We inspect power lines and patrol remote sites with our own crews, and our own workshops repair what they break.
We want a survey quadcopter for sensors of the 5 kg class, 200 a year.

1. **Payload:** 6 kg at most, hung underneath, up to 150 mm wide, 120 mm long and 300 mm tall. Our sensors have four M4 screws on a 60 mm square, two 4 mm dowels 60 mm apart on its cross axis, and a sealed M16 eight-pole plug.
2. **Camera:** a stabilised zoom camera flies along with any sensor.
3. **Endurance:** 65 minutes in the air on one charge, without payload.
4. **Mass:** 10.5 kg with battery and camera, without payload.
5. **Transport:** packed with nothing taken off, it fits a space of 650 x 900 x 650 mm.
6. **Handling:** one person makes it ready, and changes battery and camera, without tools. The motors must not start with a loose battery.
7. **Weather:** it cruises at 15 m/s and works in rain.
8. **Navigation:** position to a few centimetres, and a heading that can be trusted beside live lines. It warns the pilot of live conductors.
9. **Link:** picture and control over 15 km.
10. **Landing:** with full payload it survives a landing at twice its weight, taken on the front ends of the landing gear.
11. **Repair:** a mechanic with hand tools replaces a blade, an arm or a leg without opening the body.
12. **Price:** we aim at 15,000 euros each, without sensors. Where price and mass pull apart, talk to us, but price comes first.

The maker is an established drone builder with its own assembly and test. Machining, sheet metal, composites, casting, plastics, printing, rubber, electronics and finishing are in house or with regular suppliers.

# The design

## What 18 kg asks of four rotors

The mass limit is 10.5 kg, but my parts add up to about 12.0 kg, an estimate until the first aircraft is weighed. I size for 12.0 kg empty and 18.0 kg with payload.

- **Thrust:** loaded hover takes 18 x 9.81 / 4 = 44 N per rotor. A 670 mm propeller gives an estimated 78 N for 2.35 N m at 4,200 rpm, so full thrust is 4 x 78 / 177 = 1.77 times the weight.
- **Motor:** loaded hover takes 2.35 x 44 / 78 = 1.33 N m of the rated 1.8. Full thrust takes 2.35 of the 3.2 peak.
- **Energy:** empty hover needs 690 W of ideal power (29.4 N at 5.8 m/s, four times). At 60 % overall efficiency that is about 1,140 W. A 1,250 Wh pack lasts 66 minutes.

## Choices that fix the layout

| Question | Taken | Alternative | Why it loses |
|---|---|---|---|
| Propeller | 670 mm | 560 mm | ideal power rises by 670/560, which leaves 55 minutes |
| Motors | under the arms | on top | blades 65 mm above the arms would hit the 81 mm satellite antennas |
| Transport | hinged arms | fixed arms | over 900 mm across the motors, even with blades folded |
| | | plug-on arms | power and signal contacts open at every set-up |
| Arm lock | over-centre lever | thumb nut | 0.5 N m on M5 gives about 500 N; the joint would open at 15 N m |
| Battery | above the frame, out of the tail | under the body | takes the sensor's room |
| Plates, blades | aluminium sheet, filled nylon | carbon composite | lighter, but dearer; price comes first |

The rotors stand 838 mm apart across and 768 mm lengthwise, so neighbouring discs clear by 98 mm.

## Folding round the body

All arms fold level by 125 degrees, the same way round. Two lie along the flanks. The other two pass nose and tail, and their hinges sit 65 mm further out to clear them. Folded, with blades swung in along the arms, the aircraft is about 565 x 800 x 553 mm.

## A hinge that must not open in flight

Full thrust bends the joint with 78 N x 0.318 m = 24.8 N m, less the arm's own weight. The lock pulls with 1,300 N at 48.5 mm from the hinge pin. The end faces lie 23 mm from the pin, so they are pressed with 1,300 x 48.5 / 23 = 2,740 N. They touch only above and below the wires, about 14.2 mm from the middle, and stay shut up to 39 N m.

Disc springs keep up the pull as parts bed in. The lever stops 10 degrees past centre, and a sprung pin snaps out over it.

## Arms tuned below the rotors

The arm tube is 30 x 28 mm carbon. At the outer root clamp it carries 78 N x 0.392 m = 31 N m, or 48 MPa.

Stiffness matters more. The rotors hover at 43 Hz empty and 53 Hz loaded. On this frame the arms should bend at about 30 Hz, and stiffer tubes would move them into that band. I therefore keep thin walls and woven plies. The rotors cross 30 Hz while they spool up, and briefly in a sharp descent.

## Blades that fold and flex

Each blade root turns on a 5 mm shoulder screw between two 25 mm thrust washers. Springs clamp it with 280 N, which holds 280 x 12.5 mm = 3.5 N m before the root tips. I estimate 3.0 N m at 15 m/s, so the bronze bush takes only the blade's pull. A fast turn can exceed 3.5 N m, and then the bush takes a share of the moment. I must work out that share before release, and fit stronger springs if bush or root can't bear it.

Nylon blades rise further than carbon ones, so the hub hangs them 40 mm below the hinge pins.

## Payload and landing loads on metal

The sensor hangs from a plate on four posts, whose M4 screws run through both frame plates and the side frames. The plastic hull carries none of it. Below the plate are 334 mm to the ground and about 180 mm between the legs.

A landing at twice the weight puts 177 N on each skid. Taken 175 mm ahead of the leg, it gives 31 N m. The skid tube (16 x 14 mm) sees 141 MPa where it leaves its tee, and the leg (25 x 23 mm) about 90 MPa at the mouth of its socket. Four M4 bolts hold each socket through both plates.

## Battery and camera without tools

The pack slides on two rails. Tapered pins centre it before the contacts meet. Foam pads press it back with 40 N against two sprung latches. Each latch presses a switch only when it has dropped behind its tooth, and both switches lie in series on the arming input.

The camera is a bought three-axis gimbal on soft mounts with two lanyards, freed by a hand grip under the hull. A 10 mm imbalance of the 0.31 kg camera takes 0.03 N m of the tilt motor's 0.06. Roll carries 0.40 kg, or 0.04 of 0.08 N m. Pan has 0.1 N m and turns about an upright axis.

## Wires, antennas and rain

Power pair and signal lead run inside each arm tube, through the hinge, into a coil with 105 mm of slack; a fold draws out 51 mm. Loaded hover draws about 44 A, full thrust 106 A for seconds, and the pack gives 130 A.

Two satellite antennas stand 637 mm apart on the front arms and give the heading without a compass. An electric field sensor sits in the nose, and four link antennas hang below the hull. Roof vents have kerbs, the battery door has a gasket, and the hull has a drain.

## Pieces at 200 aircraft a year

| Pieces | Material | Process | What it asks of the shape |
|---|---|---|---|
| Frame plates | 7075-T6, 1.52 mm | laser-cut | flat, lightened by windows |
| Hinge halves, lock levers, hubs | 7075-T6 | milled | inner corners with cutter radii |
| Motor mounts, side frames, leg sockets | 6061-T6 | milled | 800 mounts a year are few for a casting die |
| Root clamps, cross frames, latch post, payload and gimbal plates | 6061-T6 | laser-cut, then drilled and tapped | threads in edges or faces |
| Hinge pins, lock barrels, motor shafts | 420 stainless | turned, hardened, ground | reliefs at ground shoulders |
| Canopy, hull, top panel | ASA | injection moulded | draft and even walls |
| Blades | PA6-GF30 | injection moulded | 800 of each hand |
| Rails, door, mount covers, skid tees | PA12 | nylon powder printing | channels and pockets need no tool |

Bought parts are carbon tubes, motor windings and magnets, bearings, speed controllers, flight controller, radio, battery, camera and fasteners.

## Assembly and repair

1. Build motors, hinges and locks on the bench.
2. Screw frames, clamps and electronics to the lower plate, slide in the arm stubs and close the upper plate.
3. Bolt on leg sockets and payload posts, then lower board and flight controller through the upper plate's hatch.
4. Fit rails, arms, hull, legs, camera, canopy, battery and propellers.

Dog-point screws clock every arm tube, so a new one needs no alignment. An outer arm comes off at the hinge, with the wires unplugged under the motor cover. On a front arm the satellite antenna's lead parts there too, at a coaxial plug and socket. In one piece it would run on into the body, which would have to be opened for every new front arm; the plug costs a slight loss of signal. An inner stub does need the body opened. A leg comes out of its socket after two screws, reached through the hull's leg opening.

## Check against the brief

| Target | Verdict |
|---|---|
| 6 kg, sensor size and interface | met by calculation: an estimated 1.77 times the weight in thrust on a full pack, 334 mm of height, about 180 mm of width, 75 mm free ahead of centre |
| Zoom camera alongside | met: its swing ends 75 mm ahead of centre, and the sensor reaches 60 mm |
| 65 minutes | missed once a reserve is kept, and to be tested: 66 by calculation, but to an empty pack; 56 with 15 % in reserve. At 10.5 kg that would be 56 x (12.0 / 10.5)^1.5 = 68 |
| 10.5 kg | missed: about 12.0 kg, in part the price of aluminium plates, moulded shells and nylon blades. These weigh under 2 kg together, so carbon in their place can't save the whole 1.5 kg. The rest has to come off other parts, which I have yet to find. The canopy must stay plastic in any case, since carbon would screen the electric field sensor in its nose. Question to the buyer: pay for what it does save, or accept 12.0 kg and 56 minutes? I must first work out what carbon saves and costs |
| 650 x 900 x 650 mm | met: 565 x 800 x 553 mm |
| No tools; no start with a loose battery | met: arm levers, camera grip and battery latches work by hand, and each switch closes only when its latch has dropped 3 of its 4 mm |
| 15 m/s, rain | to be tested, above all the blade roots in fast turns |
| Position, heading, live-line warning | to be tested |
| 15 km link | to be tested |
| Landing at twice the weight | not shown yet: the stresses above must be set against the tubes' strength, and the glued, printed tees worked out, before a drop test |
| Repair with hand tools | missed in part: blades (as a balanced propeller), legs and all four outer arms change from outside; the inner stubs need the body opened. Question to the buyer: may a broken stub remain a job with the canopy off? If not, I must work out an arm root that opens from outside |
| 15,000 euros | not costed, which a priced parts list with labour and moulds must mend before release; sheet plates, moulded blades, bought tubes and printed small parts serve it |

These weak spots stay open. The arm frequency is only a sum and needs a tap test on the first aircraft; if it comes near 43 Hz, the tubes' plies must change. Only friction holds the folded arms and blades, so they need straps or a shaped case, which the model doesn't have yet. The moulds for canopy and hull are carried by only 200 shells a year.

The model below has neither carbon plates, hull and blades nor arm roots that open from outside. Its release waits for both of the buyer's answers, since plates, moulds and arm roots depend on them.

design.py (build123d, millimetres) builds the pieces and their assembly, and ends with product, the parts list, where each made piece names the folder of its shop programs. Its other words: bodies: what moves as one, the first standing still; joins: how the copies of a body hold; joints: a tree, each at 0 in the pose drawn; stops: copies that meet at the end of a range; followers: pushed along until they touch; springs: their two ends; cables: drawn only; order: each copy with the way it comes from, and how far; show: about six seconds of the product at work; carries: the load of its use; yearly: how many are made in a year; spec: the ratings, loads, sizes and flows of such a product; drives: what moves each axis; tools: tool points with their payload; balances: it walks, flies, swims or balances. Part 1 of 4:

FILE: design.py
"""Survey quadcopter of the 5 kg payload class: folding arms, inverted motors, slide-in battery."""

import functools
import math

from build123d import *


# ---- Layout. Heights count from the plane of the arm tubes; the nose points to -y.
ARM_HEIGHT = 427.5
ROTOR_X, ROTOR_Y, ARM_ANGLE = 419, 384, 36
CORNERS = [(1, -1), (-1, -1), (-1, 1), (1, 1)]  # front left, front right, rear right, rear left
ROTOR_PHASE = [86, 97, 86, 95]
# The arms bend at 30 Hz on the frame, and at 33 to 36 on rigid clamps: below the rotors, which hover at 43 to 53. Stiffer tubes would bring them into that band.
TUBE_D, TUBE_BORE, TUBE_SEAT, TUBE_MODULUS = 30, 28, 30.05, 55
SLIT, CLAMP_GAP = 1, 0.5
M3_CLEAR, M4_CLEAR, M3_DRILL, M4_DRILL, PILOT = 3.4, 4.5, 2.5, 3.3, 2.4
KEY_D, KEY = 3, 4  # a spring pin ISO 8752 clocks each leg in its socket
DOG_D, DOG, SHORT_KEY, LONG_KEY = 2, 2, 6, 8  # M3 dog-point screws, put in from outside, clock each arm tube in its seats and keep it from pulling out
CUT = Mode.SUBTRACT

# ---- Canopy
NOSE, TAIL, SIDE, CORNER, PLAN_R, FLANK_R = 238, 246, 137, 193, 8, 22
WALL, DRAFT = 2, 1
RIM, RIM_BOTTOM, RIM_TOP, LEDGE = 15, -41, -22, -16
LEDGE_DROP = 0.7  # how far the ledge's inner corners lie below its outer ones, in walls
TOP, BEVEL, DECK, DECK_START, DECK_RAMP = 124, 4, 108, 148, 10
BROW_START, BROW_SLOPE = -140, 4.5
SHOULDER_X, SHOULDER_Z = 99, 76
TROUGH_X, TROUGH_FRONT, TROUGH_CORNER, TROUGH_BEVEL = 63, -207, 22, 6
GROOVES, GROOVE_FIRST, GROOVE_TOP_PITCH, GROOVE_SIDE_PITCH, GROOVE_DEPTH = 6, 48, 16, 11, 1.1
NOTCH_TOP, NOTCH_SIDE, NOTCH_DEPTH = 29, 11, 4
ARCH_FOOT, ARCH_CROWN, ARCH_TOP = 44, 19, 30
MOUTH_FOOT, MOUTH_KNEE, MOUTH_CROWN, MOUTH_TOP = 31, -4, 17, 21
DECK_VENT = (51, 204, 3, 46)  # x, y, width, length
KERB = 1.5  # leads the roof's water past the vents
BAY_HALF, BAY_BOTTOM, BAY_TOP, BAY_KEY = 48.5, 26.5, 100, (53.5, 35.5)  # battery opening in the tail, wide enough for the pack's ribs only at its foot
SENSOR_WINDOW = (40, 40, 74)  # half width, bottom, top; behind the nose window
SHELL_SCREWS = [(i * x, y) for x, y in ((SIDE + 7, -58), (SIDE + 7, 58), (35, -NOSE - 7), (35, TAIL + 7)) for i in (1, -1)]
PANEL_HALF, PANEL_FRONT, PANEL_REAR, PANEL_CORNER, PANEL_TOP, PANEL_WALL = 42, -196, 211, 12, 125, 1.3
RIBS, RIB_PITCH, RIB_WIDTH, RIB_HEIGHT = 11, 8, 2.2, 3
PANEL_SCREWS = [(x, y) for x in (-23.4, 23.4) for y in (-165, 15, 190)]
VISOR_PROUD, VISOR_BOTTOM, VISOR_TOP, VISOR_WING = 6, 32, 85, 54
WING_HOLLOW = (58, 84)  # in the back of each wing
PANE_HALF, PANE_BOTTOM, PANE_TOP, PANE = 61, 34.5, 82.5, 2

# ---- Frame
PLATE, PLATE_Z, CLINCH_HOLE, THICK_PLATE = 1.52, 20, 4.2, 6.35
PLATE_FACE = PLATE_Z + PLATE
CLAMP_AT, CLAMP_HALF, CLAMP_BOLT = (-392, -447), 22.5, 18.5
EDGE_THREAD, EDGE_DRILL = 8, 10.5  # M3 in the edges of what stands between the plates
WEB, BOLT_BOSS, END_BOSS, WEB_BLEND = 2, 7.2, 6.6, 4.9
CROSS_Y, CROSS_NODES, STRUT, NODE = 92, (-55, -28, 0, 28, 55), 4, (3.5, 8)
HATCH = (57, 70)  # half sizes of the upper plate's opening, through which board and flight controller lift out
BOARD_X, BOARD_Y, BOARD_THICK, BOARD_SPACER = 55, 55, 1.6, 9
BOARD_Z = -PLATE_Z + BOARD_SPACER
BOARD_TOP = BOARD_Z + BOARD_THICK
BOARD_SCREWS = [(i * 49, j * 36) for i, j in CORNERS]
MOTOR_SOCKET_X, SIGNAL_PLUGS = 30, [(46, -3), (-46, -3), (-46, 18), (46, 18)]
DAMPER_D, DAMPER, PILOT_DAMPER, STUD = 10, 10, 8, 5
TRAY = 1.52
TRAY_Z = BOARD_TOP + BOARD_SPACER
PILOT_DAMPERS = [(i * 15, j * 10) for i, j in CORNERS]  # close together, so that the flight controller rocks as softly as it bounces
POST, POST_BAR, POST_SPIGOT, POST_TAPPED, POST_DRILLED = 65, 9.52, 7.5, 14, 17  # 3/8 inch bar
PAYLOAD_PLATE, PAYLOAD_PITCH, PAYLOAD_BAR, PAYLOAD_DOWEL, COUNTERSINK = 4.76, 60, 13, 4, 9.2
PAYLOAD_HOLES = [(i * PAYLOAD_PITCH / 2, j * PAYLOAD_PITCH / 2) for i, j in CORNERS]
PAYLOAD_SOCKET_Y, PAYLOAD_SOCKET_D = 100, 16
LEAD_CLAMP_Y, LEAD_CLAMP_SCREWS, HEAVY_LEAD = -118, [(-12, 0), (12, 0)], 6.5

# ---- Hull
HULL_WALL, HULL_FLANGE, HULL_SLOPE, POD_FLOOR, POD_INNER = 1.6, -38, 25, -85, 64
HULL_FLOOR = -PLATE_FACE - POST - HULL_WALL
FIN_Y, FIN = -246.5, [(HULL_FLANGE, 56, 72, 1.8), (-57, 60, 71.6, 1.45), (-70, 69.5, 71.3, 1.2)]  # under the nose's corners: z, inner and outer edge, thickness
GROMMET_D, GROMMET_SEAT, GROMMET_GROOVE, GROMMET_LIP = 42, 36, 4.4, 2.5
LEG_WINDOW = (78, 127, 28)
ANTENNAS = [(i * 100, j * 58) for i, j in CORNERS]
ANTENNA_D, ANTENNA_LENGTH = 15, 160
SMA, SMA_THREAD, SMA_MATE, SMA_NUT, SMA_PAD = 6.35, 11, 6, 2, 2.6  # 1/4-36 bulkhead jack

# ---- Battery and avionics
PACK_HALF, PACK_FRONT, PACK_REAR, PACK_Z, PACK_HEIGHT, PACK_RIB, PACK_NOSE = 47, -154, 226, 27.5, 70, 4, 3
RAIL_FRONT, RAIL_REAR, RAIL_FLARE, RAIL_WALL, RAIL_PLAY = -86, 240, 20, 3, 0.3
RAIL_FEET, RAIL_SCREW_X, FOOT = (-78, 78, 205), 57.5, 6
SOCKET_Z, BRACKET_SCREWS, BRACKET_WALL, BRACKET_HALF = 54, [(-27, PACK_FRONT - 22), (27, PACK_FRONT - 22)], 4, 38
CONTACT_X, CONTACT, GUIDE_X, GUIDE_D, GUIDE = 8, 12, 17, 6, 22  # the guide pins enter 10 before the blades
PAD, PAD_FITTED, PAD_SIZE, PAD_AT, OVERTRAVEL = 8, 5.5, (15, 15), (26, 39), 0.8  # two foam pads press the pack against its latches with 40 N
DOOR_SCREWS = [(x, z) for x in (-36, 36) for z in (38, 87)]
DOOR, DOOR_HALF, DOOR_BOTTOM, DOOR_TOP, BUTTON_Z = 2.5, 55, BAY_BOTTOM, 106.5, 86  # the door passes 3.5 above the folded rear right arm
GASKET, GASKET_FITTED, GASKET_WIDTH = 4, 2.9, 5
HANDLE_HALF, HANDLE_Z, HANDLE_END, HANDLE_BAR = 45, (62, 73), 281, 7
LATCH_X, LATCH_HALF, LATCH_BACK, LATCH_NOSE, LATCH_TOP, LATCH_LIFT, LATCH_PLAY = 12, 6, 235.5, 22, 60, 5.5, 0.2
LATCH_TAB, LATCH_SOLE, TOOTH_TOP = (38, 42, 260), 3, 26  # the tab's underside, top and end
SWITCH, SWITCH_EAR, SWITCH_SCREW_Z = (13.3, 5.3, 6.5), (7, 2), 10  # wide, deep, high; its ear's width and thickness
PLUNGER_D, PLUNGER_PRESSED, PLUNGER_SPARE = 2, 1.8, 0.4  # a switch closes 0.8 in, when its latch has dropped 3 of its 4
SPRING_D, SPRING_WIRE, SPRING_FREE, SPRING_FITTED, SPRING_FOOT = 6, 0.6, 27, 20, 48  # 4 N on each latch, 7.5 N lifted
RADIO_Y, RECEIVER_Y, FIELD_SENSOR_Y, UNIT_SCREWS = -68, -205, -221, [(-20, 0), (20, 0)]
GIMBAL_Y, GIMBAL_Z, GIMBAL_WELL, GIMBAL_PLATE = -150, -151, 60, 3.04
GIMBAL_DAMPERS = [(i * 24, j * 32) for i, j in CORNERS]
GIMBAL_SCREWS, LANYARDS = [(18, 0), (-18, 0), (0, 18), (0, -18)], [(24, 19), (-24, -19)]
LANYARD_OFFSET, LANYARD_BOW, VIDEO_PORT = 12, 8, (0, 26, -7)  # a lanyard is bowed out between two staggered holes
GIMBAL_TOP = -PLATE_FACE - DAMPER - GIMBAL_PLATE
CAMERA_R, CAMERA_HALF, LENS_FRONT = 41, 33, -47

# ---- Arms: x runs outward along the tube from the rotor's axis, y to the arm's left
STUB_START, TUBE_END = -454, -62
HINGE_AT = [-253, -318, -253, -318]
SLEEVE_R, PASSAGE, RIB_BLEND, SPOT_FACE = 16.5, 26, 6.5, 6.4
THROAT, THROAT_R = 18, 4  # bell mouths keep the loom off the end faces
FORK, FORK_SEAT, FORK_KEY, TONGUE, TONGUE_SEAT, TONGUE_KEY = 40, 7, -24, 66, 16, 45
FACE_PAD, FACE_RELIEF = 7, 0.5  # the end faces meet only above and below the loom, so that the lock draws pin and faces tight
PIN_AT, PIN_D, KNUCKLE_R, KNUCKLE_HALF, TONGUE_HALF = (5.5, -23), 5, 5.5, 13, 6
BUSH_D, BUSH_FLANGE, BUSH_LENGTH, EAR_PLAY, DISCS = 7, 1, 5, 0.2, 1.56
LOCK_Y, LOCK_EDGE, LOCK_HALF, LOCK_LUG, LOCK_GAP = 25.5, 32, 8, 13, 7  # a swing bolt with an over-centre lever
LOCK_SLOT, CLEVIS_DEPTH, CLEVIS_Y, EYE_AT, LOCK_PIN = 6.4, 15.5, 20.5, -5.5, 4
REST_D, REST, REST_SHANK, REST_Z = 6, 1.5, (3, 5), 7.5  # hardened buttons under the cams
CAM_R, CAM_THROW, PAST_CENTRE, BARREL_D, BARREL_FLAT = 7, 1.2, 10, 9, 3
LOCK_DISCS, LOCK_PITCH = 4.12, 0.8  # the nut is set for this height of the springs with the lever shut: 1,300 N keep the faces together up to 39 N m, and full thrust gives 23
LEVER_GAP, LEVER_HALF, LEVER_BAR, LEVER_KNEE, LEVER_TIP, LEVER_OPEN = 5.3, 9.7, 4, 68, (78, 3), 122
KEEL_Y, KEEL_HALF = 19.5, 4  # a rib on the lock's side takes the key screws and the shut lever
CATCH_LUG, CATCH_D, CATCH_COLLAR, CATCH_PIN, CATCH_TRAVEL, CATCH_PLAY = (50, 59, 29.5), 5, (6, 1), 3.4, 3, 0.4  # a sprung pin stands over the shut lever
RIB_Y, RIB_HALF, PINCH_Y, SAW_D, SAW_Y = -23, 5, -19.8, 32, -29.5
FORK_SCREWS, TONGUE_SCREWS, FORK_SAW, TONGUE_SAW = (-33, -25), (51, 60), -22, 30
FOLD, LOCK_SWING = 125, 41.5

# ---- Motor housing
MOUNT_IN, MOUNT_OUT, MOUNT_HALF, MOUNT_END_R, MOUNT_WALL = -108, 37, 18.5, 16, 1.3
MOUNT_BOTTOM, MOUNT_SEAM, MOUNT_FLOOR, RING_R = -20, 5, 1.6, 16.8
FLANGE_HALF, FLANGE_BOTTOM, MOUNT_PINCH, MOUNT_PINCH_Y, MOUNT_SAW, MOUNT_KEY = 22, -11, (-103, -83), -18.4, -70, -102.5
FLUTES, FLUTE_D, FLUTE_Y, COVER_THREAD = [-96 + 5 * n for n in range(7)], 3.4, 22.7, 7
MOTOR_SCREWS, PILLAR_R, PILLAR_TOP = [(i * 17, j * 25) for i, j in CORNERS], 4, -4.5
COVER_TOP, COVER_WALL, COVER_BEVEL, COVER_SCREWS, COVER_SEATS = 18.5, 1.3, 4, (-78, 29), (20.5, 16)
RIDGE, RIDGE_TOP, RIDGE_FLAT = (COVER_SCREWS[0] - 4, COVER_SCREWS[0] + 4), 19, 16.5  # gives the short cover screw its thread
BLOCK_START, BLOCK_BROW, BLOCK_TOP, BLOCK_OUT, BAND, BAND_PROUD = 10, 18, 23, 42, 9, 0.8
GRILLE_AT, GRILLE_LENGTH, GRILLE_SLOTS, GRILLE_PITCH, GRILLE_SLOT, GRILLE_DEPTH = -11, 34, 6, 3.2, 1.8, 1.5
END_RECESS = (6, 2.5, -14)  # in the outer end: half width, depth, bottom
ESC_FROM, ESC_TO, ESC_HALF, ESC_SCREWS = -57, -15, 14, [(-44, 9), (-44, -9)]
ESC_BOTTOM = MOUNT_BOTTOM + MOUNT_FLOOR
ESC_TOP = ESC_BOTTOM + 12
LEAD_HOLE, LEAD_D, LEAD_CLEAR = (18.5, 10), 10, 11

# ---- Motor
MOTOR_D, BASE_PLATE, BASE_SKIRT, BELL_TOP, BELL_FLOOR, BELL_BOTTOM = 80, -24.5, -32, -32.6, -43, -48
POST_D, POST_END, POST_SHOULDER, SPIGOT, BASE_SKIN, SKIRT_WALL = 24, -41, 28, 1.6, 1, 1.2
SHAFT_TOP = -18.8  # leaves 0.7 for the wave spring that preloads the bearings
SHAFT_D, BEARING_D, BEARING_W, BEARING_TOP, BEARING_SEAT = 8, 19, 6, -19.5, 19.03  # bearing 698
STATOR_D, STACK_TOP, STACK_BOTTOM, SLOTS, POLES, AIR_GAP, YOKE_D = 69, -28, -39.5, 24, 28, 0.4, 76.6
HUB_SEAT, HUB_CIRCLE, BELL_BOSS, BELL_FACE = 10, 20, 27, -46.5

# ---- Propeller
PROP_R, PIVOT, ROOT_R, ROOT, NECK, GATE_FLAT, EYE_D = 335, 26, 13, 6, 40, 12.3, 8
HUB_FOOT, HUB_THICK, HUB_HALF, HUB_FENCE, HUB_PLATE = (11, 8), 5, 12.5, (10.2, 12.8), 3.04  # the foot's half length and height; inner and outer face of the fences that stop the fold
WASHER, PIVOT_D, BLADE_SHOULDER, SHOULDER_THREAD = 0.8, 5, 18, 6
HUB_TOP = BELL_BOTTOM - HUB_FOOT[1]
HUB_FACE = HUB_TOP - HUB_THICK
BLADE_Z = HUB_FACE - WASHER - ROOT / 2  # 40 below the hinge pins, 8 lower than carbon blades hang: in a fast turn with 6 kg a warm, damp nylon blade rises 32 there
HUB_END = BLADE_Z - ROOT / 2
HUB_UNDER = HUB_END - WASHER - HUB_PLATE
BLADE_DISCS = HUB_UNDER + BLADE_SHOULDER - HUB_TOP  # what the shoulder leaves for the springs
HUB_SCREWS = [(HUB_CIRCLE / 2 * i * math.cos(math.radians(45)), HUB_CIRCLE / 2 * j * math.sin(math.radians(45))) for i, j in CORNERS]
BLADE_FOLD = 91
# radius, leading edge, trailing edge, pitch angle, thickness, edge land; a propeller gives 78 N for 2.35 N m at 4,200 rpm
BLADE_NECK = [(NECK, ROOT_R, -ROOT_R, 0, ROOT, ROOT), (49, 16.5, -13.3, 7, 5.9, 4), (62, 23.5, -13.6, 15, 5.9, 1.8), (76, 32, -14, 19, 5.8, 0.9)]
BLADE_SPAN = [BLADE_NECK[-1], (113, 28.2, -14.7, 17.5, 5, 0.9), (150, 24.4, -15, 16, 4.3, 0.9), (187, 20.6, -15, 14.5, 3.8, 0.9), (224, 16.8, -15, 13, 3.3, 0.9),
              (261, 13, -15, 11.5, 2.9, 0.9), (297, 9.3, -14.3, 10.2, 2.5, 0.9), (318, 7.1, -12.2, 9.5, 2.2, 0.9), (PROP_R, 5.5, -8.8, 9, 1.9, 0.9)]

# ---- Antenna pods
POD_AT, POD_D, POD_FOOT, POD_TOP, POD_WALL = -124, 28, 20, 81, 1.3
POD_COLLAR = (1.2, 6)  # proud, high
SADDLE_IN, SADDLE_OUT, SADDLE_HALF, EAR_Y, EAR = -14, 15.5, 17.5, 21.5, 5

# ---- Landing gear
SKID_X, SKID_Z, LEG_LEAN = 228, -413, 21
LEG_D, SKID_D, SKID_HALF = 25, 16, 176
BUMPER_D, BUMPER_LENGTH, BUMPER_END = 29, 54, 6
LEG_LENGTH = (-PLATE_FACE - SKID_Z) / math.cos(math.radians(LEG_LEAN))
LEG_X = SKID_X - LEG_LENGTH * math.sin(math.radians(LEG_LEAN))
LEG_SCREWS, LEG_THREAD, LEG_DRILL, SOCKET_BORE = [(i * 15, j * 19) for i, j in CORNERS], 13.5, 16, 23
SOCKET_END, SOCKET_SEAT, SOCKET_BLOCK, SOCKET_R, SOCKET_PINCH = -71, -24, -14, 14.5, (18.2, -64, -55)
SPAR_X = LEG_X - LEG_SCREWS[0][0]
POSTS = [(i * SPAR_X, j * PAYLOAD_PITCH / 2) for i, j in CORNERS]
LEG_TUBE, GEAR_WALL, LEG_KEY = 391, 1, SOCKET_SEAT - 4
LEG_FOOT = LEG_LENGTH + SOCKET_SEAT - LEG_TUBE
TEE_HALF, TEE_TOP, TEE_WALL, TEE_COLLAR, TEE_WEB, BOND = 42, 38, 2.5, 3.5, 5, 0.1


def tan(degrees):
    return math.tan(math.radians(degrees))


COS, SIN = math.cos(math.radians(ARM_ANGLE)), math.sin(math.radians(ARM_ANGLE))
WALL_AT = CORNER - ROTOR_X * COS - ROTOR_Y * SIN  # where an arm passes the canopy's wall
ARMS = [Pos(i * ROTOR_X, j * ROTOR_Y) * Rot(0, 0, math.degrees(math.atan2(j * SIN, i * COS))) for i, j in CORNERS]
ALONG_X, ALONG_Y = Plane.YZ, Plane(origin=(0, 0, 0), x_dir=(0, 0, 1), z_dir=(0, 1, 0))  # sketches in (y, z) and in (z, x)


# ---------------------------------------------------------------- sketches and features
def outline(points, plane=Plane.XY):
    """A polygon; a third number rounds that corner."""
    with BuildSketch(mode=Mode.PRIVATE) as sketch:
        area = sum(a[0] * b[1] - a[1] * b[0] for a, b in zip(points, [*points[1:], points[0]]))
        Polygon(*[p[:2] for p in (points if area > 0 else points[::-1])], align=None)
        for p in points:
            if len(p) > 2 and p[2]:
                fillet(sketch.vertices().sort_by_distance((p[0], p[1], 0))[0], p[2])
    return plane * sketch.sketch_local


def mirrored(half):
    """The points of a half outline, followed by their mirror images across its first coordinate's zero."""
    return [*half, *[(-p[0], *p[1:]) for p in half[::-1]]]


def box(u0, u1, v0, v1, r=0):
    return [(u0, v0, r), (u1, v0, r), (u1, v1, r), (u0, v1, r)]


def prism(points, start, end, mode=Mode.ADD, plane=Plane.XY):
    extrude(outline(points, plane.offset(start)), end - start, dir=plane.z_dir, mode=mode)


def rounds(centres, d, start, end, mode=Mode.ADD, plane=Plane.XY, taper=0):
    """Bosses, or with CUT holes; taper narrows them toward the end."""
    with BuildSketch(plane.offset(start), mode=Mode.PRIVATE) as sketch:
        with Locations(*centres):
            Circle(d / 2)
    extrude(sketch.sketch, abs(end - start), dir=plane.z_dir * math.copysign(1, end - start), taper=taper, mode=mode)


def turned(profile, mode=Mode.ADD, plane=Plane.XY):
    """A profile of (radius, height) revolved about the plane's normal."""
    revolve(outline(profile, Plane(plane.origin, plane.x_dir, -plane.y_dir)), Axis(plane.origin, plane.z_dir), mode=mode)


def stack(sections, mode=Mode.ADD):
    loft(sections, ruled=True, mode=mode)


def level(z):
    return Plane.XY.offset(z)


def on(place, x, y, z=0):
    return tuple((place * Pos(x, y, z)).position)


def hexagon(across):
    return [(across / math.sqrt(3) * math.cos(k * math.pi / 3), across / math.sqrt(3) * math.sin(k * math.pi / 3)) for k in range(6)]


O = [(0, 0)]


# ---------------------------------------------------------------- shells
def plan(out, radius=PLAN_R, flank=FLANK_R):
    """The body's eight-sided plan, grown by out."""
    corner, side = CORNER + out, SIDE + out
    y = (corner - side * COS) / SIN
    return mirrored([((corner - (NOSE + out) * SIN) / COS, -NOSE - out, radius), (side, -y, flank), (side, y, flank), ((corner - (TAIL + out) * SIN) / COS, TAIL + out, radius)])


def wall_out(z):
    return (LEDGE - z) * tan(DRAFT)


def rim_out(z):
    return RIM + (RIM_BOTTOM - z) * tan(DRAFT)


def rim_ring(z, inset):
    return outline(plan(rim_out(z) - inset, PLAN_R + RIM / 2 - inset, PLAN_R - inset), level(z))


def flute(side, centres, halves, floors, depth, inset=0):
    """A groove over shoulder, chamfer and flank, given at their four edges. Inside it runs on below the ledge, so that its foot has a floor."""
    slope = math.atan2(TOP - SHOULDER_Z, SIDE + wall_out(SHOULDER_Z) - SHOULDER_X)
    rest, foot = math.radians(90 - DRAFT) - slope, LEDGE - inset * LEDGE_DROP
    path = [(TROUGH_X - 12, TOP, 0, 1), (SHOULDER_X, TOP, slope / 2, math.cos(slope / 2)),
            (SIDE + wall_out(SHOULDER_Z), SHOULDER_Z, slope + rest / 2, math.cos(rest / 2)), (SIDE + wall_out(foot), foot, slope + rest, 1)]
    sections = []
    for (x, z, lean, mitre), y, half, floor in zip(path, centres, halves, floors):
        spot = lambda dy, deep: (side * (x - (deep + inset) / mitre * math.sin(lean)), y + dy, z - (deep + inset) / mitre * math.cos(lean))
        mouth = half + (half - floor) * 0.5 / depth
        sections.append(Wire.make_polygon([spot(-mouth, -0.5), spot(-floor, depth), spot(floor, depth), spot(mouth, -0.5)]))
    return Solid.make_loft(sections, ruled=True)


def trapezoid(foot, bottom, crown, top):
    return mirrored([(foot, bottom), (crown, top)])


def across(arm):
    """The sketch plane (y, z) of an arm; its offsets run along the arm."""
    return Plane(arm * Location(ALONG_X))


@functools.cache
def canopy_form(inset):
    """The canopy's outer body, or with the wall as inset the room in it."""
    with BuildPart() as form:
        low = RIM_BOTTOM - (1 if inset else 0)
        walls = [outline(plan(wall_out(z) - inset, PLAN_R - inset, FLANK_R - inset), level(z)) for z in (LEDGE - inset * LEDGE_DROP, TOP - inset)]
        stack([rim_ring(low, inset), rim_ring(RIM_TOP - inset * LEDGE_DROP, inset), *walls])
        up = Vector(0, -tan(BROW_SLOPE), 1).normalized()
        split(bisect_by=Plane(Vector(0, BROW_START, TOP) - up * inset, z_dir=up), keep=Keep.BOTTOM)
        tip, nose = plan(wall_out(TOP - 8))[0][:2]
        for x, way in ((tip, (0, -1)), (tip, (COS, -SIN)), (-tip, (-COS, -SIN))):  # the bevel round the brow
            edge, normal = Vector(x, nose, TOP + (nose - BROW_START) * tan(BROW_SLOPE)), (up + Vector(*way)).normalized()
            split(bisect_by=Plane(edge - normal * (BEVEL * 0.7 + inset), z_dir=normal), keep=Keep.BOTTOM)
        run, drop = SIDE + wall_out(SHOULDER_Z) - SHOULDER_X, TOP - SHOULDER_Z
        shift = inset * math.hypot(run, drop) / drop
        for side in (1, -1):
            prism([(TOP + drop / 4, side * (SHOULDER_X - run / 4 - shift)), (SHOULDER_Z - drop / 4, side * (SHOULDER_X + 1.25 * run - shift)), (TOP + drop / 4, side * (SIDE + 20))], -300, 300, CUT, ALONG_Y)
        prism([(DECK_START - inset * 0.6, TOP + 0.01 - inset), (DECK_START + DECK_RAMP - inset * 0.6, DECK - inset), (300, DECK - inset), (300, TOP + 0.01 - inset)], -200, 200, CUT, ALONG_X)
        trough = lambda z, less: outline(mirrored([(TROUGH_X - TROUGH_CORNER - less * 0.4, TROUGH_FRONT + less), (TROUGH_X - less, TROUGH_FRONT + TROUGH_CORNER + less * 0.4), (TROUGH_X - less, DECK_START + 30)]), level(z))
        stack([trough(DECK - inset, TROUGH_BEVEL + 1 - inset), trough(TOP - 8 - inset * 0.3, TROUGH_BEVEL - inset), trough(TOP + 1 - inset * 0.5, -0.75 - inset)], CUT)
        more = inset * 0.4
        for side in (1, -1):
            add(flute(side, [0] * 4, [h + more for h in (NOTCH_TOP, NOTCH_TOP, NOTCH_SIDE, NOTCH_SIDE)], [h + more - 6 for h in (NOTCH_TOP, NOTCH_TOP, NOTCH_SIDE, NOTCH_SIDE)], NOTCH_DEPTH, inset), mode=CUT)
        grooves = [flute(i, [j * (GROOVE_FIRST + k * p) for p in (GROOVE_TOP_PITCH, GROOVE_TOP_PITCH, GROOVE_SIDE_PITCH, GROOVE_SIDE_PITCH)], [h + more for h in (1.6, 1.6, 2.8, 2.8)],
                         [h + more for h in (0.5, 0.5, 1, 1)], GROOVE_DEPTH, inset) for i, j in CORNERS for k in range(GROOVES)]
        add(grooves, mode=CUT)
    return form.part


def deck_vent(side, more=0):
    x, y, wide, long = DECK_VENT
    return box(side * x - wide / 2 - more, side * x + wide / 2 + more, y - long / 2 - more, y + long / 2 + more, 1.4 + more)


@functools.cache
def canopy_skin():
    with BuildPart() as skin:
        add(canopy_form(0))
        with BuildPart():  # the arches over the arms
            for arm in ARMS:
                hood = lambda z, half, front: outline(box(WALL_AT - 12, WALL_AT + front, -half, half), Plane(arm).offset(z))
                stack([hood(RIM_TOP, ARCH_FOOT, rim_out(RIM_TOP) + 1), hood(ARCH_TOP, ARCH_CROWN, rim_out(ARCH_TOP) + 1), hood(ARCH_TOP + 5, ARCH_CROWN - 1.5, -1.2)])
            stack([rim_ring(z, 0) for z in (RIM_TOP, ARCH_TOP + 6)], Mode.INTERSECT)
        for side in (1, -1):
            prism(deck_vent(side, KERB), DECK - 1, DECK + KERB)
    return skin.part


@functools.cache
def canopy_room():
    """All that the mould's core forms."""
    with BuildPart() as room:
        add(canopy_form(WALL))
        with BuildPart():  # the hollows of the arches
            for arm in ARMS:
                pocket = lambda z, half, front: outline(box(WALL_AT - 12, WALL_AT + front, -half, half), Plane(arm).offset(z))
                stack([pocket(RIM_TOP - 4, ARCH_FOOT - 2, RIM), pocket(ARCH_TOP - WALL + 0.5, ARCH_CROWN - 1.5, RIM - 1), pocket(ARCH_TOP + 1.6, ARCH_CROWN - 3, 2.5)])
            stack([rim_ring(z, WALL + 0.2) for z in (RIM_TOP - 5, ARCH_TOP + 3)], Mode.INTERSECT)
            stack([outline(plan(0.3 + (z - RIM_BOTTOM) * tan(0.6)), level(z)) for z in (RIM_TOP - 5, ARCH_TOP + 3)], CUT)
        for arm in ARMS:
            prism(mirrored([(MOUTH_FOOT + 2.2, RIM_BOTTOM - 1), (MOUTH_FOOT, MOUTH_KNEE), (MOUTH_CROWN, MOUTH_TOP)]), WALL_AT + 6, WALL_AT + RIM + 6, plane=across(arm))
            shut_off = [(RIM_BOTTOM - 1, WALL_AT + RIM + 5), (MOUTH_TOP, WALL_AT + RIM), (MOUTH_TOP, WALL_AT + RIM + 7), (RIM_BOTTOM - 1, WALL_AT + RIM + 7)]
            prism(shut_off, -ARCH_FOOT, ARCH_FOOT, CUT, Plane(arm * Location(ALONG_Y)))
            prism(trapezoid(MOUTH_FOOT - 1, RIM_BOTTOM - 1, MOUTH_FOOT - 2, 0), WALL_AT - 6, WALL_AT + 5, plane=across(arm))
            rounds([(0, -0.5)], GROMMET_SEAT + 1, WALL_AT - 6, WALL_AT + 3, plane=across(arm))
        seat = HULL_FLANGE + HULL_WALL
        rounds(SHELL_SCREWS, 8.6, RIM_TOP + 3, seat, CUT, taper=1)
        for x, y in SHELL_SCREWS:
            u, v = (math.copysign(4.5, x), 0) if abs(x) > SIDE else (0, math.copysign(4.5, y))
            stack([outline(box(x + u - a, x + u + a, y + v - b, y + v + b), level(z)) for z, t in ((seat, 0.7), (RIM_TOP + 1, 0.9)) for a, b in [(2.5, t) if u else (t, 2.5)]], CUT)
        rounds(SHELL_SCREWS, 4.04, seat - 1, RIM_TOP + 0.4, taper=0.6)  # for heat-set inserts M3
        rounds(PANEL_SCREWS, M3_CLEAR, DECK - 4, DECK + 1)
        for side in (1, -1):
            prism(deck_vent(side), DECK - 4, DECK + KERB)
    return room.part


def tail_opening(start, end):
    half = [(BAY_KEY[0], BAY_BOTTOM, 1), (BAY_KEY[0], BAY_KEY[1], 1), (BAY_HALF, BAY_KEY[1], 1), (BAY_HALF, BAY_TOP, 4)]
    with BuildPart(mode=Mode.PRIVATE) as opening:
        prism([(z, x, r) for x, z, r in mirrored(half)], start, end, plane=ALONG_Y)
    return opening.part


def nose_opening(start, end):
    with BuildPart(mode=Mode.PRIVATE) as opening:
        prism(box(SENSOR_WINDOW[1], SENSOR_WINDOW[2], -SENSOR_WINDOW[0], SENSOR_WINDOW[0], 4), start, end, plane=ALONG_Y)
    return opening.part


SPRUE_HOLE = 12  # the sprue is drilled out under the top panel, and its hole plugged


def make_canopy():
    with BuildPart() as canopy:
        add(canopy_skin())
        add(canopy_room(), mode=CUT)
        add(tail_opening(TAIL - 8, TAIL + 1), mode=CUT)
        add(nose_opening(-NOSE - 1, -NOSE + 8), mode=CUT)
        rounds(O, SPRUE_HOLE, DECK - 4, DECK + 1, CUT)
    return canopy.part


def make_roof_plug():
    r = SPRUE_HOLE / 2
    with BuildPart() as plug:
        turned([(0, 1.2), (r + 1.5, 1.2), (r + 1.5, 0), (r, 0), (r, -WALL - 0.1), (r + 0.35, -WALL - 0.1), (r - 0.3, -WALL - 2), (r - 1, -WALL - 2), (r - 1, 0), (0, 0)])
    return plug.part


@functools.cache
def hull_form(inset):
    """The tub with a pod under each arm."""
    with BuildPart() as form:
        top = HULL_FLANGE + (3 if inset else 0.5)
        tub = lambda z: outline(plan(-1.5 - inset * 1.1 - HULL_SLOPE * (HULL_FLANGE - z) / (HULL_FLANGE - HULL_FLOOR), 10 - inset, FLANK_R - inset), level(z))
        stack([tub(HULL_FLOOR + inset), tub(top)])
        for i, j in CORNERS:
            def pod(z):
                less = inset + (HULL_FLANGE - z) * tan(2) + 1.2
                corner = lambda x, r: (x, (CORNER - less - x * COS) / SIN, r - inset)
                points = [(SIDE - less, 116 + less, 6 - inset), corner(SIDE - less, 6), corner(POD_INNER + less, 4), (POD_INNER + less, 70 + less)]
                return outline([(i * p[0], j * p[1], *p[2:]) for p in points], level(z))
            stack([pod(POD_FLOOR + inset), pod(top)])
    return form.part


def hull_tab(arm):
    """The upstand that closes an arch from below and carries the grommet."""
    with BuildPart(mode=Mode.PRIVATE) as tab:
        section = lambda z, half, less: outline(box(WALL_AT - 2.6 + less, WALL_AT + 0.6 - less, -half, half), Plane(arm).offset(z))
        stack([section(HULL_FLANGE + HULL_WALL, MOUTH_FOOT - 1.8, 0), section(-0.4, MOUTH_FOOT - 2.8, 0.6)])
        rounds(O, GROMMET_SEAT, WALL_AT - 6, WALL_AT + 3, CUT, across(arm))
    return tab.part


@functools.cache
def hull_openings():
    with BuildPart() as openings:
        rounds([(0, GIMBAL_Y)], GIMBAL_WELL, HULL_FLOOR - 1, HULL_FLOOR + 4)
        rounds(POSTS, POST_SPIGOT + 0.4, HULL_FLOOR - 1, HULL_FLOOR + 4)
        rounds(PAYLOAD_HOLES, 6, HULL_FLOOR - 1, HULL_FLOOR + 4)  # room for the tips of the payload's screws
        rounds([(0, PAYLOAD_SOCKET_Y)], PAYLOAD_SOCKET_D + 0.3, HULL_FLOOR - 1, HULL_FLOOR + 4)
        rounds(ANTENNAS, 6.5, HULL_FLOOR - 1, HULL_FLOOR + 4)  # SMA bulkhead holes
        rounds(SHELL_SCREWS, M3_CLEAR + 0.4, HULL_FLANGE - 1, HULL_FLANGE + 4)
        x0, x1, half = LEG_WINDOW
        for side in (1, -1):
            window = lambda z, less: outline(box(side * (x0 + less), side * (x1 - less), -half + less, half - less, 6 - less), level(z))
            stack([window(HULL_FLOOR - 1, 1.2), window(HULL_FLANGE - 8, -1.5)])
        for k in range(-3, 4):  # cooling slots
            prism(box(k * 12 - 2, k * 12 + 2, 120, 180, 1.9), HULL_FLOOR - 1, HULL_FLOOR + 4)
    return openings.part


@functools.cache
def hull_room():
    with BuildPart() as room:
        add(hull_form(HULL_WALL))
        rounds(ANTENNAS, 18, HULL_FLOOR + 1, HULL_FLOOR + SMA_PAD, CUT, taper=50)  # pads under the jacks
    return room.part


@functools.cache
def hull_skin():
    with BuildPart() as skin:
        add(hull_form(0))
        prism(plan(RIM - WALL - 0.8, 13, 6), HULL_FLANGE, HULL_FLANGE + HULL_WALL)
        for side in (1, -1):
            stack([outline(box(side * inner, side * outer, FIN_Y - thick / 2, FIN_Y + thick / 2), level(z)) for z, inner, outer, thick in FIN])
    return skin.part


def make_lower_hull():
    with BuildPart() as hull:
        add(hull_skin())
        add(hull_room(), mode=CUT)
        add(hull_openings(), mode=CUT)
        add([hull_tab(arm) for arm in ARMS])
        rounds(O, SPRUE_HOLE, HULL_FLOOR - 1, HULL_FLOOR + 4, CUT)  # drain
    return hull.part


def panel_form(inset):
    with BuildPart(mode=Mode.PRIVATE) as form:
        def section(z):
            less = inset + (z - DECK) * tan(2)
            return outline(mirrored([(PANEL_HALF - PANEL_CORNER - less * 0.4, PANEL_FRONT + less), (PANEL_HALF - less, PANEL_FRONT + PANEL_CORNER + less * 0.4), (PANEL_HALF - less, PANEL_REAR - less)]), level(z))
        stack([section(DECK - bool(inset)), section(PANEL_TOP - RIB_HEIGHT - inset if inset else PANEL_TOP)])
        if inset:
            rounds(PANEL_SCREWS, 6.4, PANEL_TOP, DECK, CUT, taper=1)
            rounds(PANEL_SCREWS, PILOT + 0.1, DECK - 1, PANEL_TOP - RIB_HEIGHT - inset, taper=0.5)
        else:
            for k in range(RIBS - 1):
                x, half = (k - (RIBS - 2) / 2) * RIB_PITCH, (RIB_PITCH - RIB_WIDTH) / 2
                prism([(PANEL_TOP - RIB_HEIGHT, x - half + 0.2), (PANEL_TOP - RIB_HEIGHT, x + half - 0.2), (PANEL_TOP, x + half), (PANEL_TOP, x - half)], PANEL_FRONT - 1, PANEL_REAR + 1, CUT, ALONG_Y)
    return form.part


def make_top_panel():
    with BuildPart() as panel:
        add(panel_form(0))
        add(panel_form(PANEL_WALL), mode=CUT)
    return panel.part


def make_nose_panel():
    with BuildPart() as panel:
        def band(proud, bottom, top, mode):
            rings = [(bottom - 2.5, -0.5), (bottom, proud), (top, proud), (top + 3.5, -0.5)]
            stack([outline(plan(wall_out(z) + out, PLAN_R + out), level(z)) for z, out in rings], mode)
        band(VISOR_PROUD, VISOR_BOTTOM, VISOR_TOP, Mode.ADD)
        prism(box(-SIDE - 20, SIDE + 20, -NOSE + 45, TAIL + 10), 0, TOP, CUT)
        for arm, way in ((ARMS[0], -1), (ARMS[1], 1)):
            wing = [(VISOR_WING + 12, VISOR_BOTTOM - 4), (VISOR_WING, VISOR_BOTTOM + 6), (VISOR_WING, VISOR_TOP - 5), (VISOR_WING + 10, VISOR_TOP + 5), (0, VISOR_TOP + 5), (0, VISOR_BOTTOM - 4)]
            prism([(way * y, z) for y, z in wing], WALL_AT - 8, WALL_AT + 12, CUT, across(arm))
            prism(box(way * WING_HOLLOW[0], way * WING_HOLLOW[1], VISOR_BOTTOM + 4, VISOR_TOP - 4, 3), WALL_AT - 8, WALL_AT + wall_out(VISOR_TOP) + VISOR_PROUD - 1.2, CUT, across(arm))
        stack([outline(plan(wall_out(z) + 0.05, PLAN_R), level(z)) for z in (20, 100)], CUT)
        face = pane_plane()
        prism(box(-PANE_HALF - 0.2, PANE_HALF + 0.2, PANE_BOTTOM - 0.2, PANE_TOP + 0.2, 1), 0, PANE + 1, CUT, face)
        prism(box(-PANE_HALF + 4, PANE_HALF - 4, PANE_BOTTOM + 4, PANE_TOP - 4, 3), -8, 0, CUT, face)
    return panel.part


def pane_plane():
    """The seat of the nose window, leaning with the nose."""
    return Plane(origin=(0, -NOSE - wall_out(0) - VISOR_PROUD + PANE, 0), x_dir=(1, 0, 0), z_dir=(0, -1, tan(DRAFT)))


def make_nose_window():
    with BuildPart() as window:
        prism(box(-PANE_HALF, PANE_HALF, PANE_BOTTOM, PANE_TOP, 1), 0, PANE)
    return window.part


def make_grommet():
    with BuildPart() as grommet:
        half, end = GROMMET_GROOVE / 2, GROMMET_GROOVE / 2 + GROMMET_LIP
        turned([(TUBE_D / 2 - 0.1, -end), (GROMMET_D / 2, -end, 1), (GROMMET_D / 2, -half), (GROMMET_SEAT / 2, -half), (GROMMET_SEAT / 2, half), (GROMMET_D / 2, half), (GROMMET_D / 2, end, 1), (TUBE_D / 2 - 0.1, end)])
    return grommet.part


# ---------------------------------------------------------------- arms
def make_tube(d, bore, length):
    with BuildPart() as tube:
        rounds(O, d, 0, length)
        rounds(O, bore, 0, length, CUT)
    return tube.part


def make_arm_tube(length, left_keys, top_keys=()):
    with BuildPart() as tube:
        add(make_tube(TUBE_D, TUBE_BORE, length))
        rounds([(z, 0) for z in left_keys], DOG_D, 0, TUBE_D, CUT, ALONG_Y)
        for z in top_keys:
            rounds([(0, z)], DOG_D, 0, -TUBE_D, CUT, ALONG_X)
    return tube.part


def key_hole(x):
    """M3 from the arm's left, where the tube's hole lies in its neutral plane."""
    rounds([(0, x)], 3, 0, FLANGE_HALF, CUT, ALONG_Y)


def saw_cut(start, end, y, plane=Plane.XY):
    """The slit that a slitting saw leaves, run in from start to end."""
    prism(box(min(start, end), max(start, end), y - SAW_D / 2, y + SAW_D / 2), -SLIT / 2, SLIT / 2, CUT, plane)
    rounds([(end, y)], SAW_D, -SLIT / 2, SLIT / 2, CUT, plane)


def pinch_holes(spots, head, foot, plane=Plane.XY):
    """A spot face, clearance from the head to the slit, M3 thread beyond it."""
    rounds(spots, SPOT_FACE, head, head * 3, CUT, plane)
    rounds(spots, M3_CLEAR, head, 0, CUT, plane)
    rounds(spots, 3, 0, foot * 2, CUT, plane)


def lugged_ring(r, lugs, corner):
    """A ring's outline with lugs (y0, y1, z0, z1) run into it by the cutter's radius."""
    with BuildSketch(mode=Mode.PRIVATE) as sketch:
        Circle(r)
        for lug in lugs:
            add(outline(box(*lug)))
        fillet([v for v in sketch.vertices() if abs(math.hypot(v.X, v.Y) - r) < 1e-4 and any(abs(v.Y - z) < 1e-4 or abs(v.X - y) < 1e-4 for l in lugs for y, z in (l[0:3:2], l[1:4:2]))], corner)
    return sketch.sketch_local


def sleeve(lugs, start, end, r=SLEEVE_R, corner=RIB_BLEND):
    extrude(ALONG_X.offset(start) * lugged_ring(r, lugs, corner), end - start, dir=(1, 0, 0))


def mouth(d, at, way, plane=ALONG_X, size=0.5):
    """The lead-in chamfer of a bore that opens toward way."""
    turned([(0, at), (d / 2 + size, at), (d / 2 - 0.5, at - way * (size + 0.5)), (0, at - way * (size + 0.5))], CUT, plane)


PINCH_RIB = (RIB_Y, -5, -RIB_HALF, RIB_HALF)


def bell_mouth(way, depth):
    """The loom's way through an end face, into the metal that lies toward way."""
    turned([(0, -way), (THROAT / 2 + THROAT_R + 1, -way), (THROAT / 2 + THROAT_R + 1, 0), (THROAT / 2, 0, THROAT_R), (THROAT / 2, way * depth), (0, way * depth)], CUT, ALONG_X)


EAR_SEAT, RESTS, KEEL = TONGUE_HALF + BUSH_FLANGE, [(LOCK_Y, side * REST_Z) for side in (1, -1)], (5, CATCH_LUG[2], -KEEL_HALF, KEEL_HALF)


def lock_lug(half):
    return 5, LOCK_EDGE, -half, half, 4.5


def keel_flat(start, end):
    prism(box(start, end, KEEL_Y, LOCK_EDGE), -SLEEVE_R, SLEEVE_R, CUT)


def lock_slot(y, start, end):
    """A slot for the swing bolt, open to the arm's left."""
    prism(box(y, LOCK_EDGE, -LOCK_SLOT / 2, LOCK_SLOT / 2), start, end, CUT, ALONG_X)
    rounds([(y, 0)], LOCK_SLOT, start, end, CUT, ALONG_X)


def make_hinge_fork():
    px, py = PIN_AT
    with BuildPart() as fork:
        sleeve([PINCH_RIB, KEEL], -FORK, -FORK_SEAT)
        keel_flat(-FORK, -FORK_SEAT)
        sleeve([(py - KNUCKLE_R, -5, -KNUCKLE_HALF, KNUCKLE_HALF)], -FORK_SEAT, 0, corner=3.3)
        sleeve([lock_lug(LOCK_HALF)], -LOCK_LUG, 0, corner=3.3)
        bell_mouth(-1, FORK_SEAT)
        for start, end in ((-KNUCKLE_HALF, -EAR_SEAT), (EAR_SEAT + EAR_PLAY, KNUCKLE_HALF)):
            prism([(0, py - KNUCKLE_R), (px + KNUCKLE_R, py - KNUCKLE_R, KNUCKLE_R - 0.01), (px + KNUCKLE_R, py + KNUCKLE_R, KNUCKLE_R - 0.01), (0, py + KNUCKLE_R)], start, end)
        rounds(O, TUBE_SEAT, -FORK, -FORK_SEAT, CUT, ALONG_X)
        mouth(TUBE_SEAT, -FORK, -1)
        rounds([PIN_AT], PIN_D, -KNUCKLE_HALF, 0, CUT)
        rounds([PIN_AT], BUSH_D, 0, KNUCKLE_HALF, CUT)
        mouth(BUSH_D, KNUCKLE_HALF, 1, Plane((*PIN_AT, 0)), 0.3)
        lock_slot(CLEVIS_Y, -CLEVIS_DEPTH, 0)
        rounds([(EYE_AT, LOCK_Y)], LOCK_PIN, -LOCK_HALF, LOCK_HALF, CUT)
        key_hole(FORK_KEY)
        saw_cut(-FORK, FORK_SAW, SAW_Y)
        pinch_holes([(x, PINCH_Y) for x in FORK_SCREWS], RIB_HALF, -RIB_HALF)
    return fork.part


def make_hinge_tongue():
    (px, py), turn = PIN_AT, math.radians(FOLD - 90)
    with BuildPart() as tongue:
        sleeve([(py - KNUCKLE_R, -5, -TONGUE_HALF, TONGUE_HALF)], 0, TONGUE_SEAT, corner=1.7)
        sleeve([lock_lug(REST_Z + REST_D / 2)], LOCK_GAP, TONGUE_SEAT, corner=3.3)
        sleeve([PINCH_RIB, KEEL], TONGUE_SEAT, TONGUE)
        keel_flat(TONGUE_SEAT, CATCH_LUG[0])
        keel_flat(CATCH_LUG[1], TONGUE)
        with BuildPart(mode=CUT):  # the knuckle's round, and the flank that stops the fold
            prism(box(0, TONGUE_SEAT, py - KNUCKLE_R, py), -TONGUE_HALF, TONGUE_HALF)
            rounds([PIN_AT], 2 * KNUCKLE_R, -TONGUE_HALF, TONGUE_HALF, CUT)
            prism([PIN_AT, (px + KNUCKLE_R * math.sin(turn), py - KNUCKLE_R * math.cos(turn)), (px + KNUCKLE_R / math.sin(turn), py)], -TONGUE_HALF, TONGUE_HALF, CUT)
        rounds(O, TUBE_SEAT, TONGUE_SEAT, TONGUE, CUT, ALONG_X)
        rounds(O, PASSAGE, THROAT_R + 1, TONGUE, CUT, ALONG_X)
        mouth(TUBE_SEAT, TONGUE, 1)
        bell_mouth(1, TONGUE_SEAT)
        for side in (1, -1):
            prism(box(0, FACE_RELIEF, side * FACE_PAD, side * LOCK_EDGE), -SLEEVE_R, SLEEVE_R, CUT)
        rounds([PIN_AT], BUSH_D, -TONGUE_HALF, TONGUE_HALF, CUT)
        lock_slot(LOCK_Y + LOCK_SLOT / 2 - SHANK_D / 2, LOCK_GAP, TONGUE_SEAT)
        rounds(RESTS, REST_SHANK[0], LOCK_GAP, TONGUE_SEAT, CUT, ALONG_X)
        rounds([(LOCK_Y, 0)], CATCH_D, *CATCH_LUG[:2], CUT, ALONG_X)
        key_hole(TONGUE_KEY)
        saw_cut(TONGUE, TONGUE_SAW, SAW_Y)
        pinch_holes([(x, PINCH_Y) for x in TONGUE_SCREWS], RIB_HALF, -RIB_HALF)
    return tongue.part


PIN_R, STEP_R, PIN_TIP, PIN_TOP, PIN_FLATS = PIN_D / 2 - 0.02, BUSH_D / 2 - 0.02, -22, KNUCKLE_HALF + 3.5, 5.5
PIN_THREAD_END, RELIEF = -KNUCKLE_HALF - 0.5, (0.7, 0.15)  # width and depth of a relief at a shoulder

PIN_PROFILE = [(PIN_R - 0.6, PIN_TIP), (PIN_R, PIN_TIP + 0.6), (PIN_R, EAR_SEAT), (STEP_R, EAR_SEAT), (STEP_R, PIN_TOP - 0.3), (STEP_R - 0.3, PIN_TOP)]
CAM_AT = (TONGUE_SEAT + REST + CAM_R, LOCK_Y + CAM_THROW * math.sin(math.radians(PAST_CENTRE)))
BARREL_AT, BARREL_R, BARREL_HOLE = CAM_AT[0] + CAM_THROW * math.cos(math.radians(PAST_CENTRE)), BARREL_D / 2 - 0.04, 5.1
DISCS_AT, CATCH_FACE = BARREL_AT + BARREL_FLAT, CATCH_LUG[1] + CATCH_COLLAR[1]
NUT_AT, LEVER_EDGE = DISCS_AT + LOCK_DISCS, CATCH_FACE + CATCH_PLAY
RAMP_AT, RAMP_DEPTH = LEVER_EDGE - 2.4, 7.7  # axis and depth of a 60 degree cone
SHANK_D, SHANK_END, BOLT_THREAD, BOLT_TIP = 6, 22.6, 27, 41  # the thread runs on for 5.8 behind the nut
SHANK_FLATS, FLATS_START, BARREL_SLOT = 5.2, 19, (5.3, -2.3)  # across the flats that key the barrel; width and floor of its slot
EYE_R, EYE_HALF, EYE_HOLE, BOLT_TAIL = 4.76, 4.5, 4.1, 9
SHANK_R, BOLT_END = SHANK_D / 2 - 0.02, EYE_AT - BOLT_TAIL
LOCK_PROFILE = [(PIN_R - 0.6, BOLT_TIP), (PIN_R, BOLT_TIP - 0.6), (PIN_R, SHANK_END + 0.3), (SHANK_R, SHANK_END), (SHANK_R, EYE_AT + EYE_HALF), (EYE_R - 1.5, EYE_AT + EYE_HALF), (EYE_R, EYE_AT + EYE_HALF - 1.5)]
TAIL_PROFILE = [(SHANK_R - 0.3, BOLT_END), (SHANK_R, BOLT_END + 0.3), (SHANK_R, EYE_AT - EYE_HALF), (EYE_R - 1.5, EYE_AT - EYE_HALF), (EYE_R, EYE_AT - EYE_HALF + 1.5)]
BARREL_PROFILE = [(BARREL_R - 0.4, LEVER_HALF), (BARREL_R, LEVER_HALF - 0.4), (BARREL_R, 0.4 - LEVER_HALF), (BARREL_R - 0.4, -LEVER_HALF)]
LEVER_SLOT = box(TONGUE_SEAT - 5, LEVER_EDGE, -LEVER_GAP, LEVER_GAP, 1.6)


def solid_of(profile):
    """An outer profile, closed along the axis."""
    return [(0, profile[0][1]), *profile, (0, profile[-1][1])]


def make_hinge_pin():
    """Disc springs under its nut draw its step onto the bushes: their 1.3 N m of friction holds the arm wherever it is left."""
    with BuildPart() as pin:
        turned(solid_of(PIN_PROFILE))
        turned(box(PIN_R - RELIEF[1], PIN_D, EAR_SEAT - RELIEF[0], EAR_SEAT), CUT)
        for side in (1, -1):
            prism(box(-BUSH_D, BUSH_D, side * PIN_FLATS / 2, side * BUSH_D), KNUCKLE_HALF + 0.3, PIN_TOP, CUT)
    return pin.part


def make_lock_screw():
    """An eye bolt, pinned in the fork, that swings into the tongue's slot; its tail ends the swing on the floor of the clevis."""
    with BuildPart() as screw:
        turned(solid_of([*LOCK_PROFILE, *TAIL_PROFILE[::-1]]))
        for side in (1, -1):
            prism(box(side * SHANK_D / 2, side * SHANK_D, -SHANK_D, SHANK_D), EYE_AT - EYE_HALF, EYE_AT + EYE_HALF, CUT)
            prism(box(side * SHANK_FLATS / 2, side * SHANK_D, -SHANK_D, SHANK_D), FLATS_START, BOLT_THREAD, CUT)
        rounds([(0, EYE_AT)], EYE_HOLE, -SHANK_D, SHANK_D, CUT, ALONG_X)
    return screw.part


def make_lock_lever():
    """Its two cams draw the tongue onto the fork with 50 N at its tip, and stop past centre. A ramp under its bar pushes the catch aside as it shuts."""
    top, (tip, rise) = KEEL_Y + LEVER_BAR, LEVER_TIP
    with BuildPart() as lever:
        with BuildSketch(level(-LEVER_HALF)):
            with BuildLine():
                cam = CenterArc(CAM_AT, CAM_R, 75, 195)
                Polyline(cam @ 1, (LEVER_EDGE, KEEL_Y), (LEVER_KNEE, KEEL_Y), (tip, KEEL_Y + rise + 1), (tip, top + rise), (LEVER_KNEE, top), (LEVER_EDGE, top), cam @ 0)
            make_face()
            fillet([v for v in vertices() if v.X > tip - 0.1], 1.2)
            fillet([v for v in vertices() if v.X > LEVER_EDGE - 0.1 and abs(v.Y - top) < 0.01 or abs(v.X - LEVER_KNEE) < 0.01], 8)
        extrude(amount=2 * LEVER_HALF, dir=(0, 0, 1))
        prism([(z, x, r) for x, z, r in LEVER_SLOT], SLEEVE_R, LOCK_EDGE + 1, CUT, ALONG_Y)
        rounds([(0, RAMP_AT)], 2 * RAMP_DEPTH * tan(30), KEEL_Y, top, CUT, ALONG_Y, taper=30)
        rounds([(BARREL_AT, LOCK_Y)], BARREL_D, -LEVER_HALF, LEVER_HALF, CUT)
    return lever.part


def make_lock_barrel():
    """The lever turns on it; the bolt passes through it, and the springs sit on its flat. Its slot takes the bolt's flats, so that the open lever stays level."""
    with BuildPart() as barrel:
        turned(solid_of(BARREL_PROFILE))
        prism(box(BARREL_FLAT, BARREL_D, -BARREL_D, BARREL_D), -LEVER_GAP, LEVER_GAP, CUT)
        prism(box(-BARREL_D, BARREL_SLOT[1], -BARREL_D, BARREL_D), -BARREL_SLOT[0] / 2, BARREL_SLOT[0] / 2, CUT)
        rounds(O, BARREL_HOLE, -BARREL_D, BARREL_D, CUT, ALONG_X)
    return barrel.part


def make_cam_rest():
    d, long = REST_SHANK
    with BuildPart() as rest:
        turned(solid_of([(REST_D / 2, REST), (REST_D / 2, 0), (d / 2 + 0.01, 0), (d / 2 + 0.01, 0.4 - long), (d / 2 - 0.3, -long)]))
    return rest.part


def make_catch_body():
    d, high = CATCH_COLLAR
    with BuildPart() as body:
        rounds(O, d, -high, 0)
        rounds(O, CATCH_D + 0.02, CATCH_LUG[0] - CATCH_FACE, -high)
        rounds(O, CATCH_PIN + 0.06, -2 * CATCH_TRAVEL - 1, 0, CUT)
    return body.part


def make_catch_pin():
    with BuildPart() as pin:
        turned([(0, CATCH_TRAVEL), (CATCH_PIN / 2, CATCH_TRAVEL, CATCH_PIN / 2 - 0.1), (CATCH_PIN / 2, -CATCH_TRAVEL - 1), (0, -CATCH_TRAVEL - 1)])
    return pin.part


def make_bush():
    with BuildPart() as bush:
        turned([(PIN_D / 2 + 0.01, BUSH_FLANGE), (5, BUSH_FLANGE), (5, 0), (BUSH_D / 2, 0), (BUSH_D / 2, BUSH_FLANGE - BUSH_LENGTH), (PIN_D / 2 + 0.01, BUSH_FLANGE - BUSH_LENGTH)])
    return bush.part


def housing_plan(start, less=0):
    half, end = MOUNT_HALF - less, MOUNT_OUT - less
    return [(start, -half), (end, -half, MOUNT_END_R - less), (end, half, MOUNT_END_R - less), (start, half)]


MOUNT_POCKET = box(TUBE_END + 4, COVER_SCREWS[1] - 4, MOUNT_WALL - MOUNT_HALF, MOUNT_HALF - MOUNT_WALL, 5)
MOUNT_LOBES, LOBE_D = [(27.5, side * 8.8) for side in (1, -1)], 10  # hollow the end on both sides of the cover's screw
MOUNT_RECESS = box(MOUNT_OUT - END_RECESS[1], MOUNT_OUT + 6, -END_RECESS[0], END_RECESS[0], 3.3)
MOUNT_WINDOWS = [box(-11, 11, side * 15, side * 28, 3.3) for side in (1, -1)]  # between the pillars: they air and drain the speed controller's room


def ridge(more=0):
    return mirrored([(9.5 + more, 13.5), (3 + more, RIDGE_TOP)])
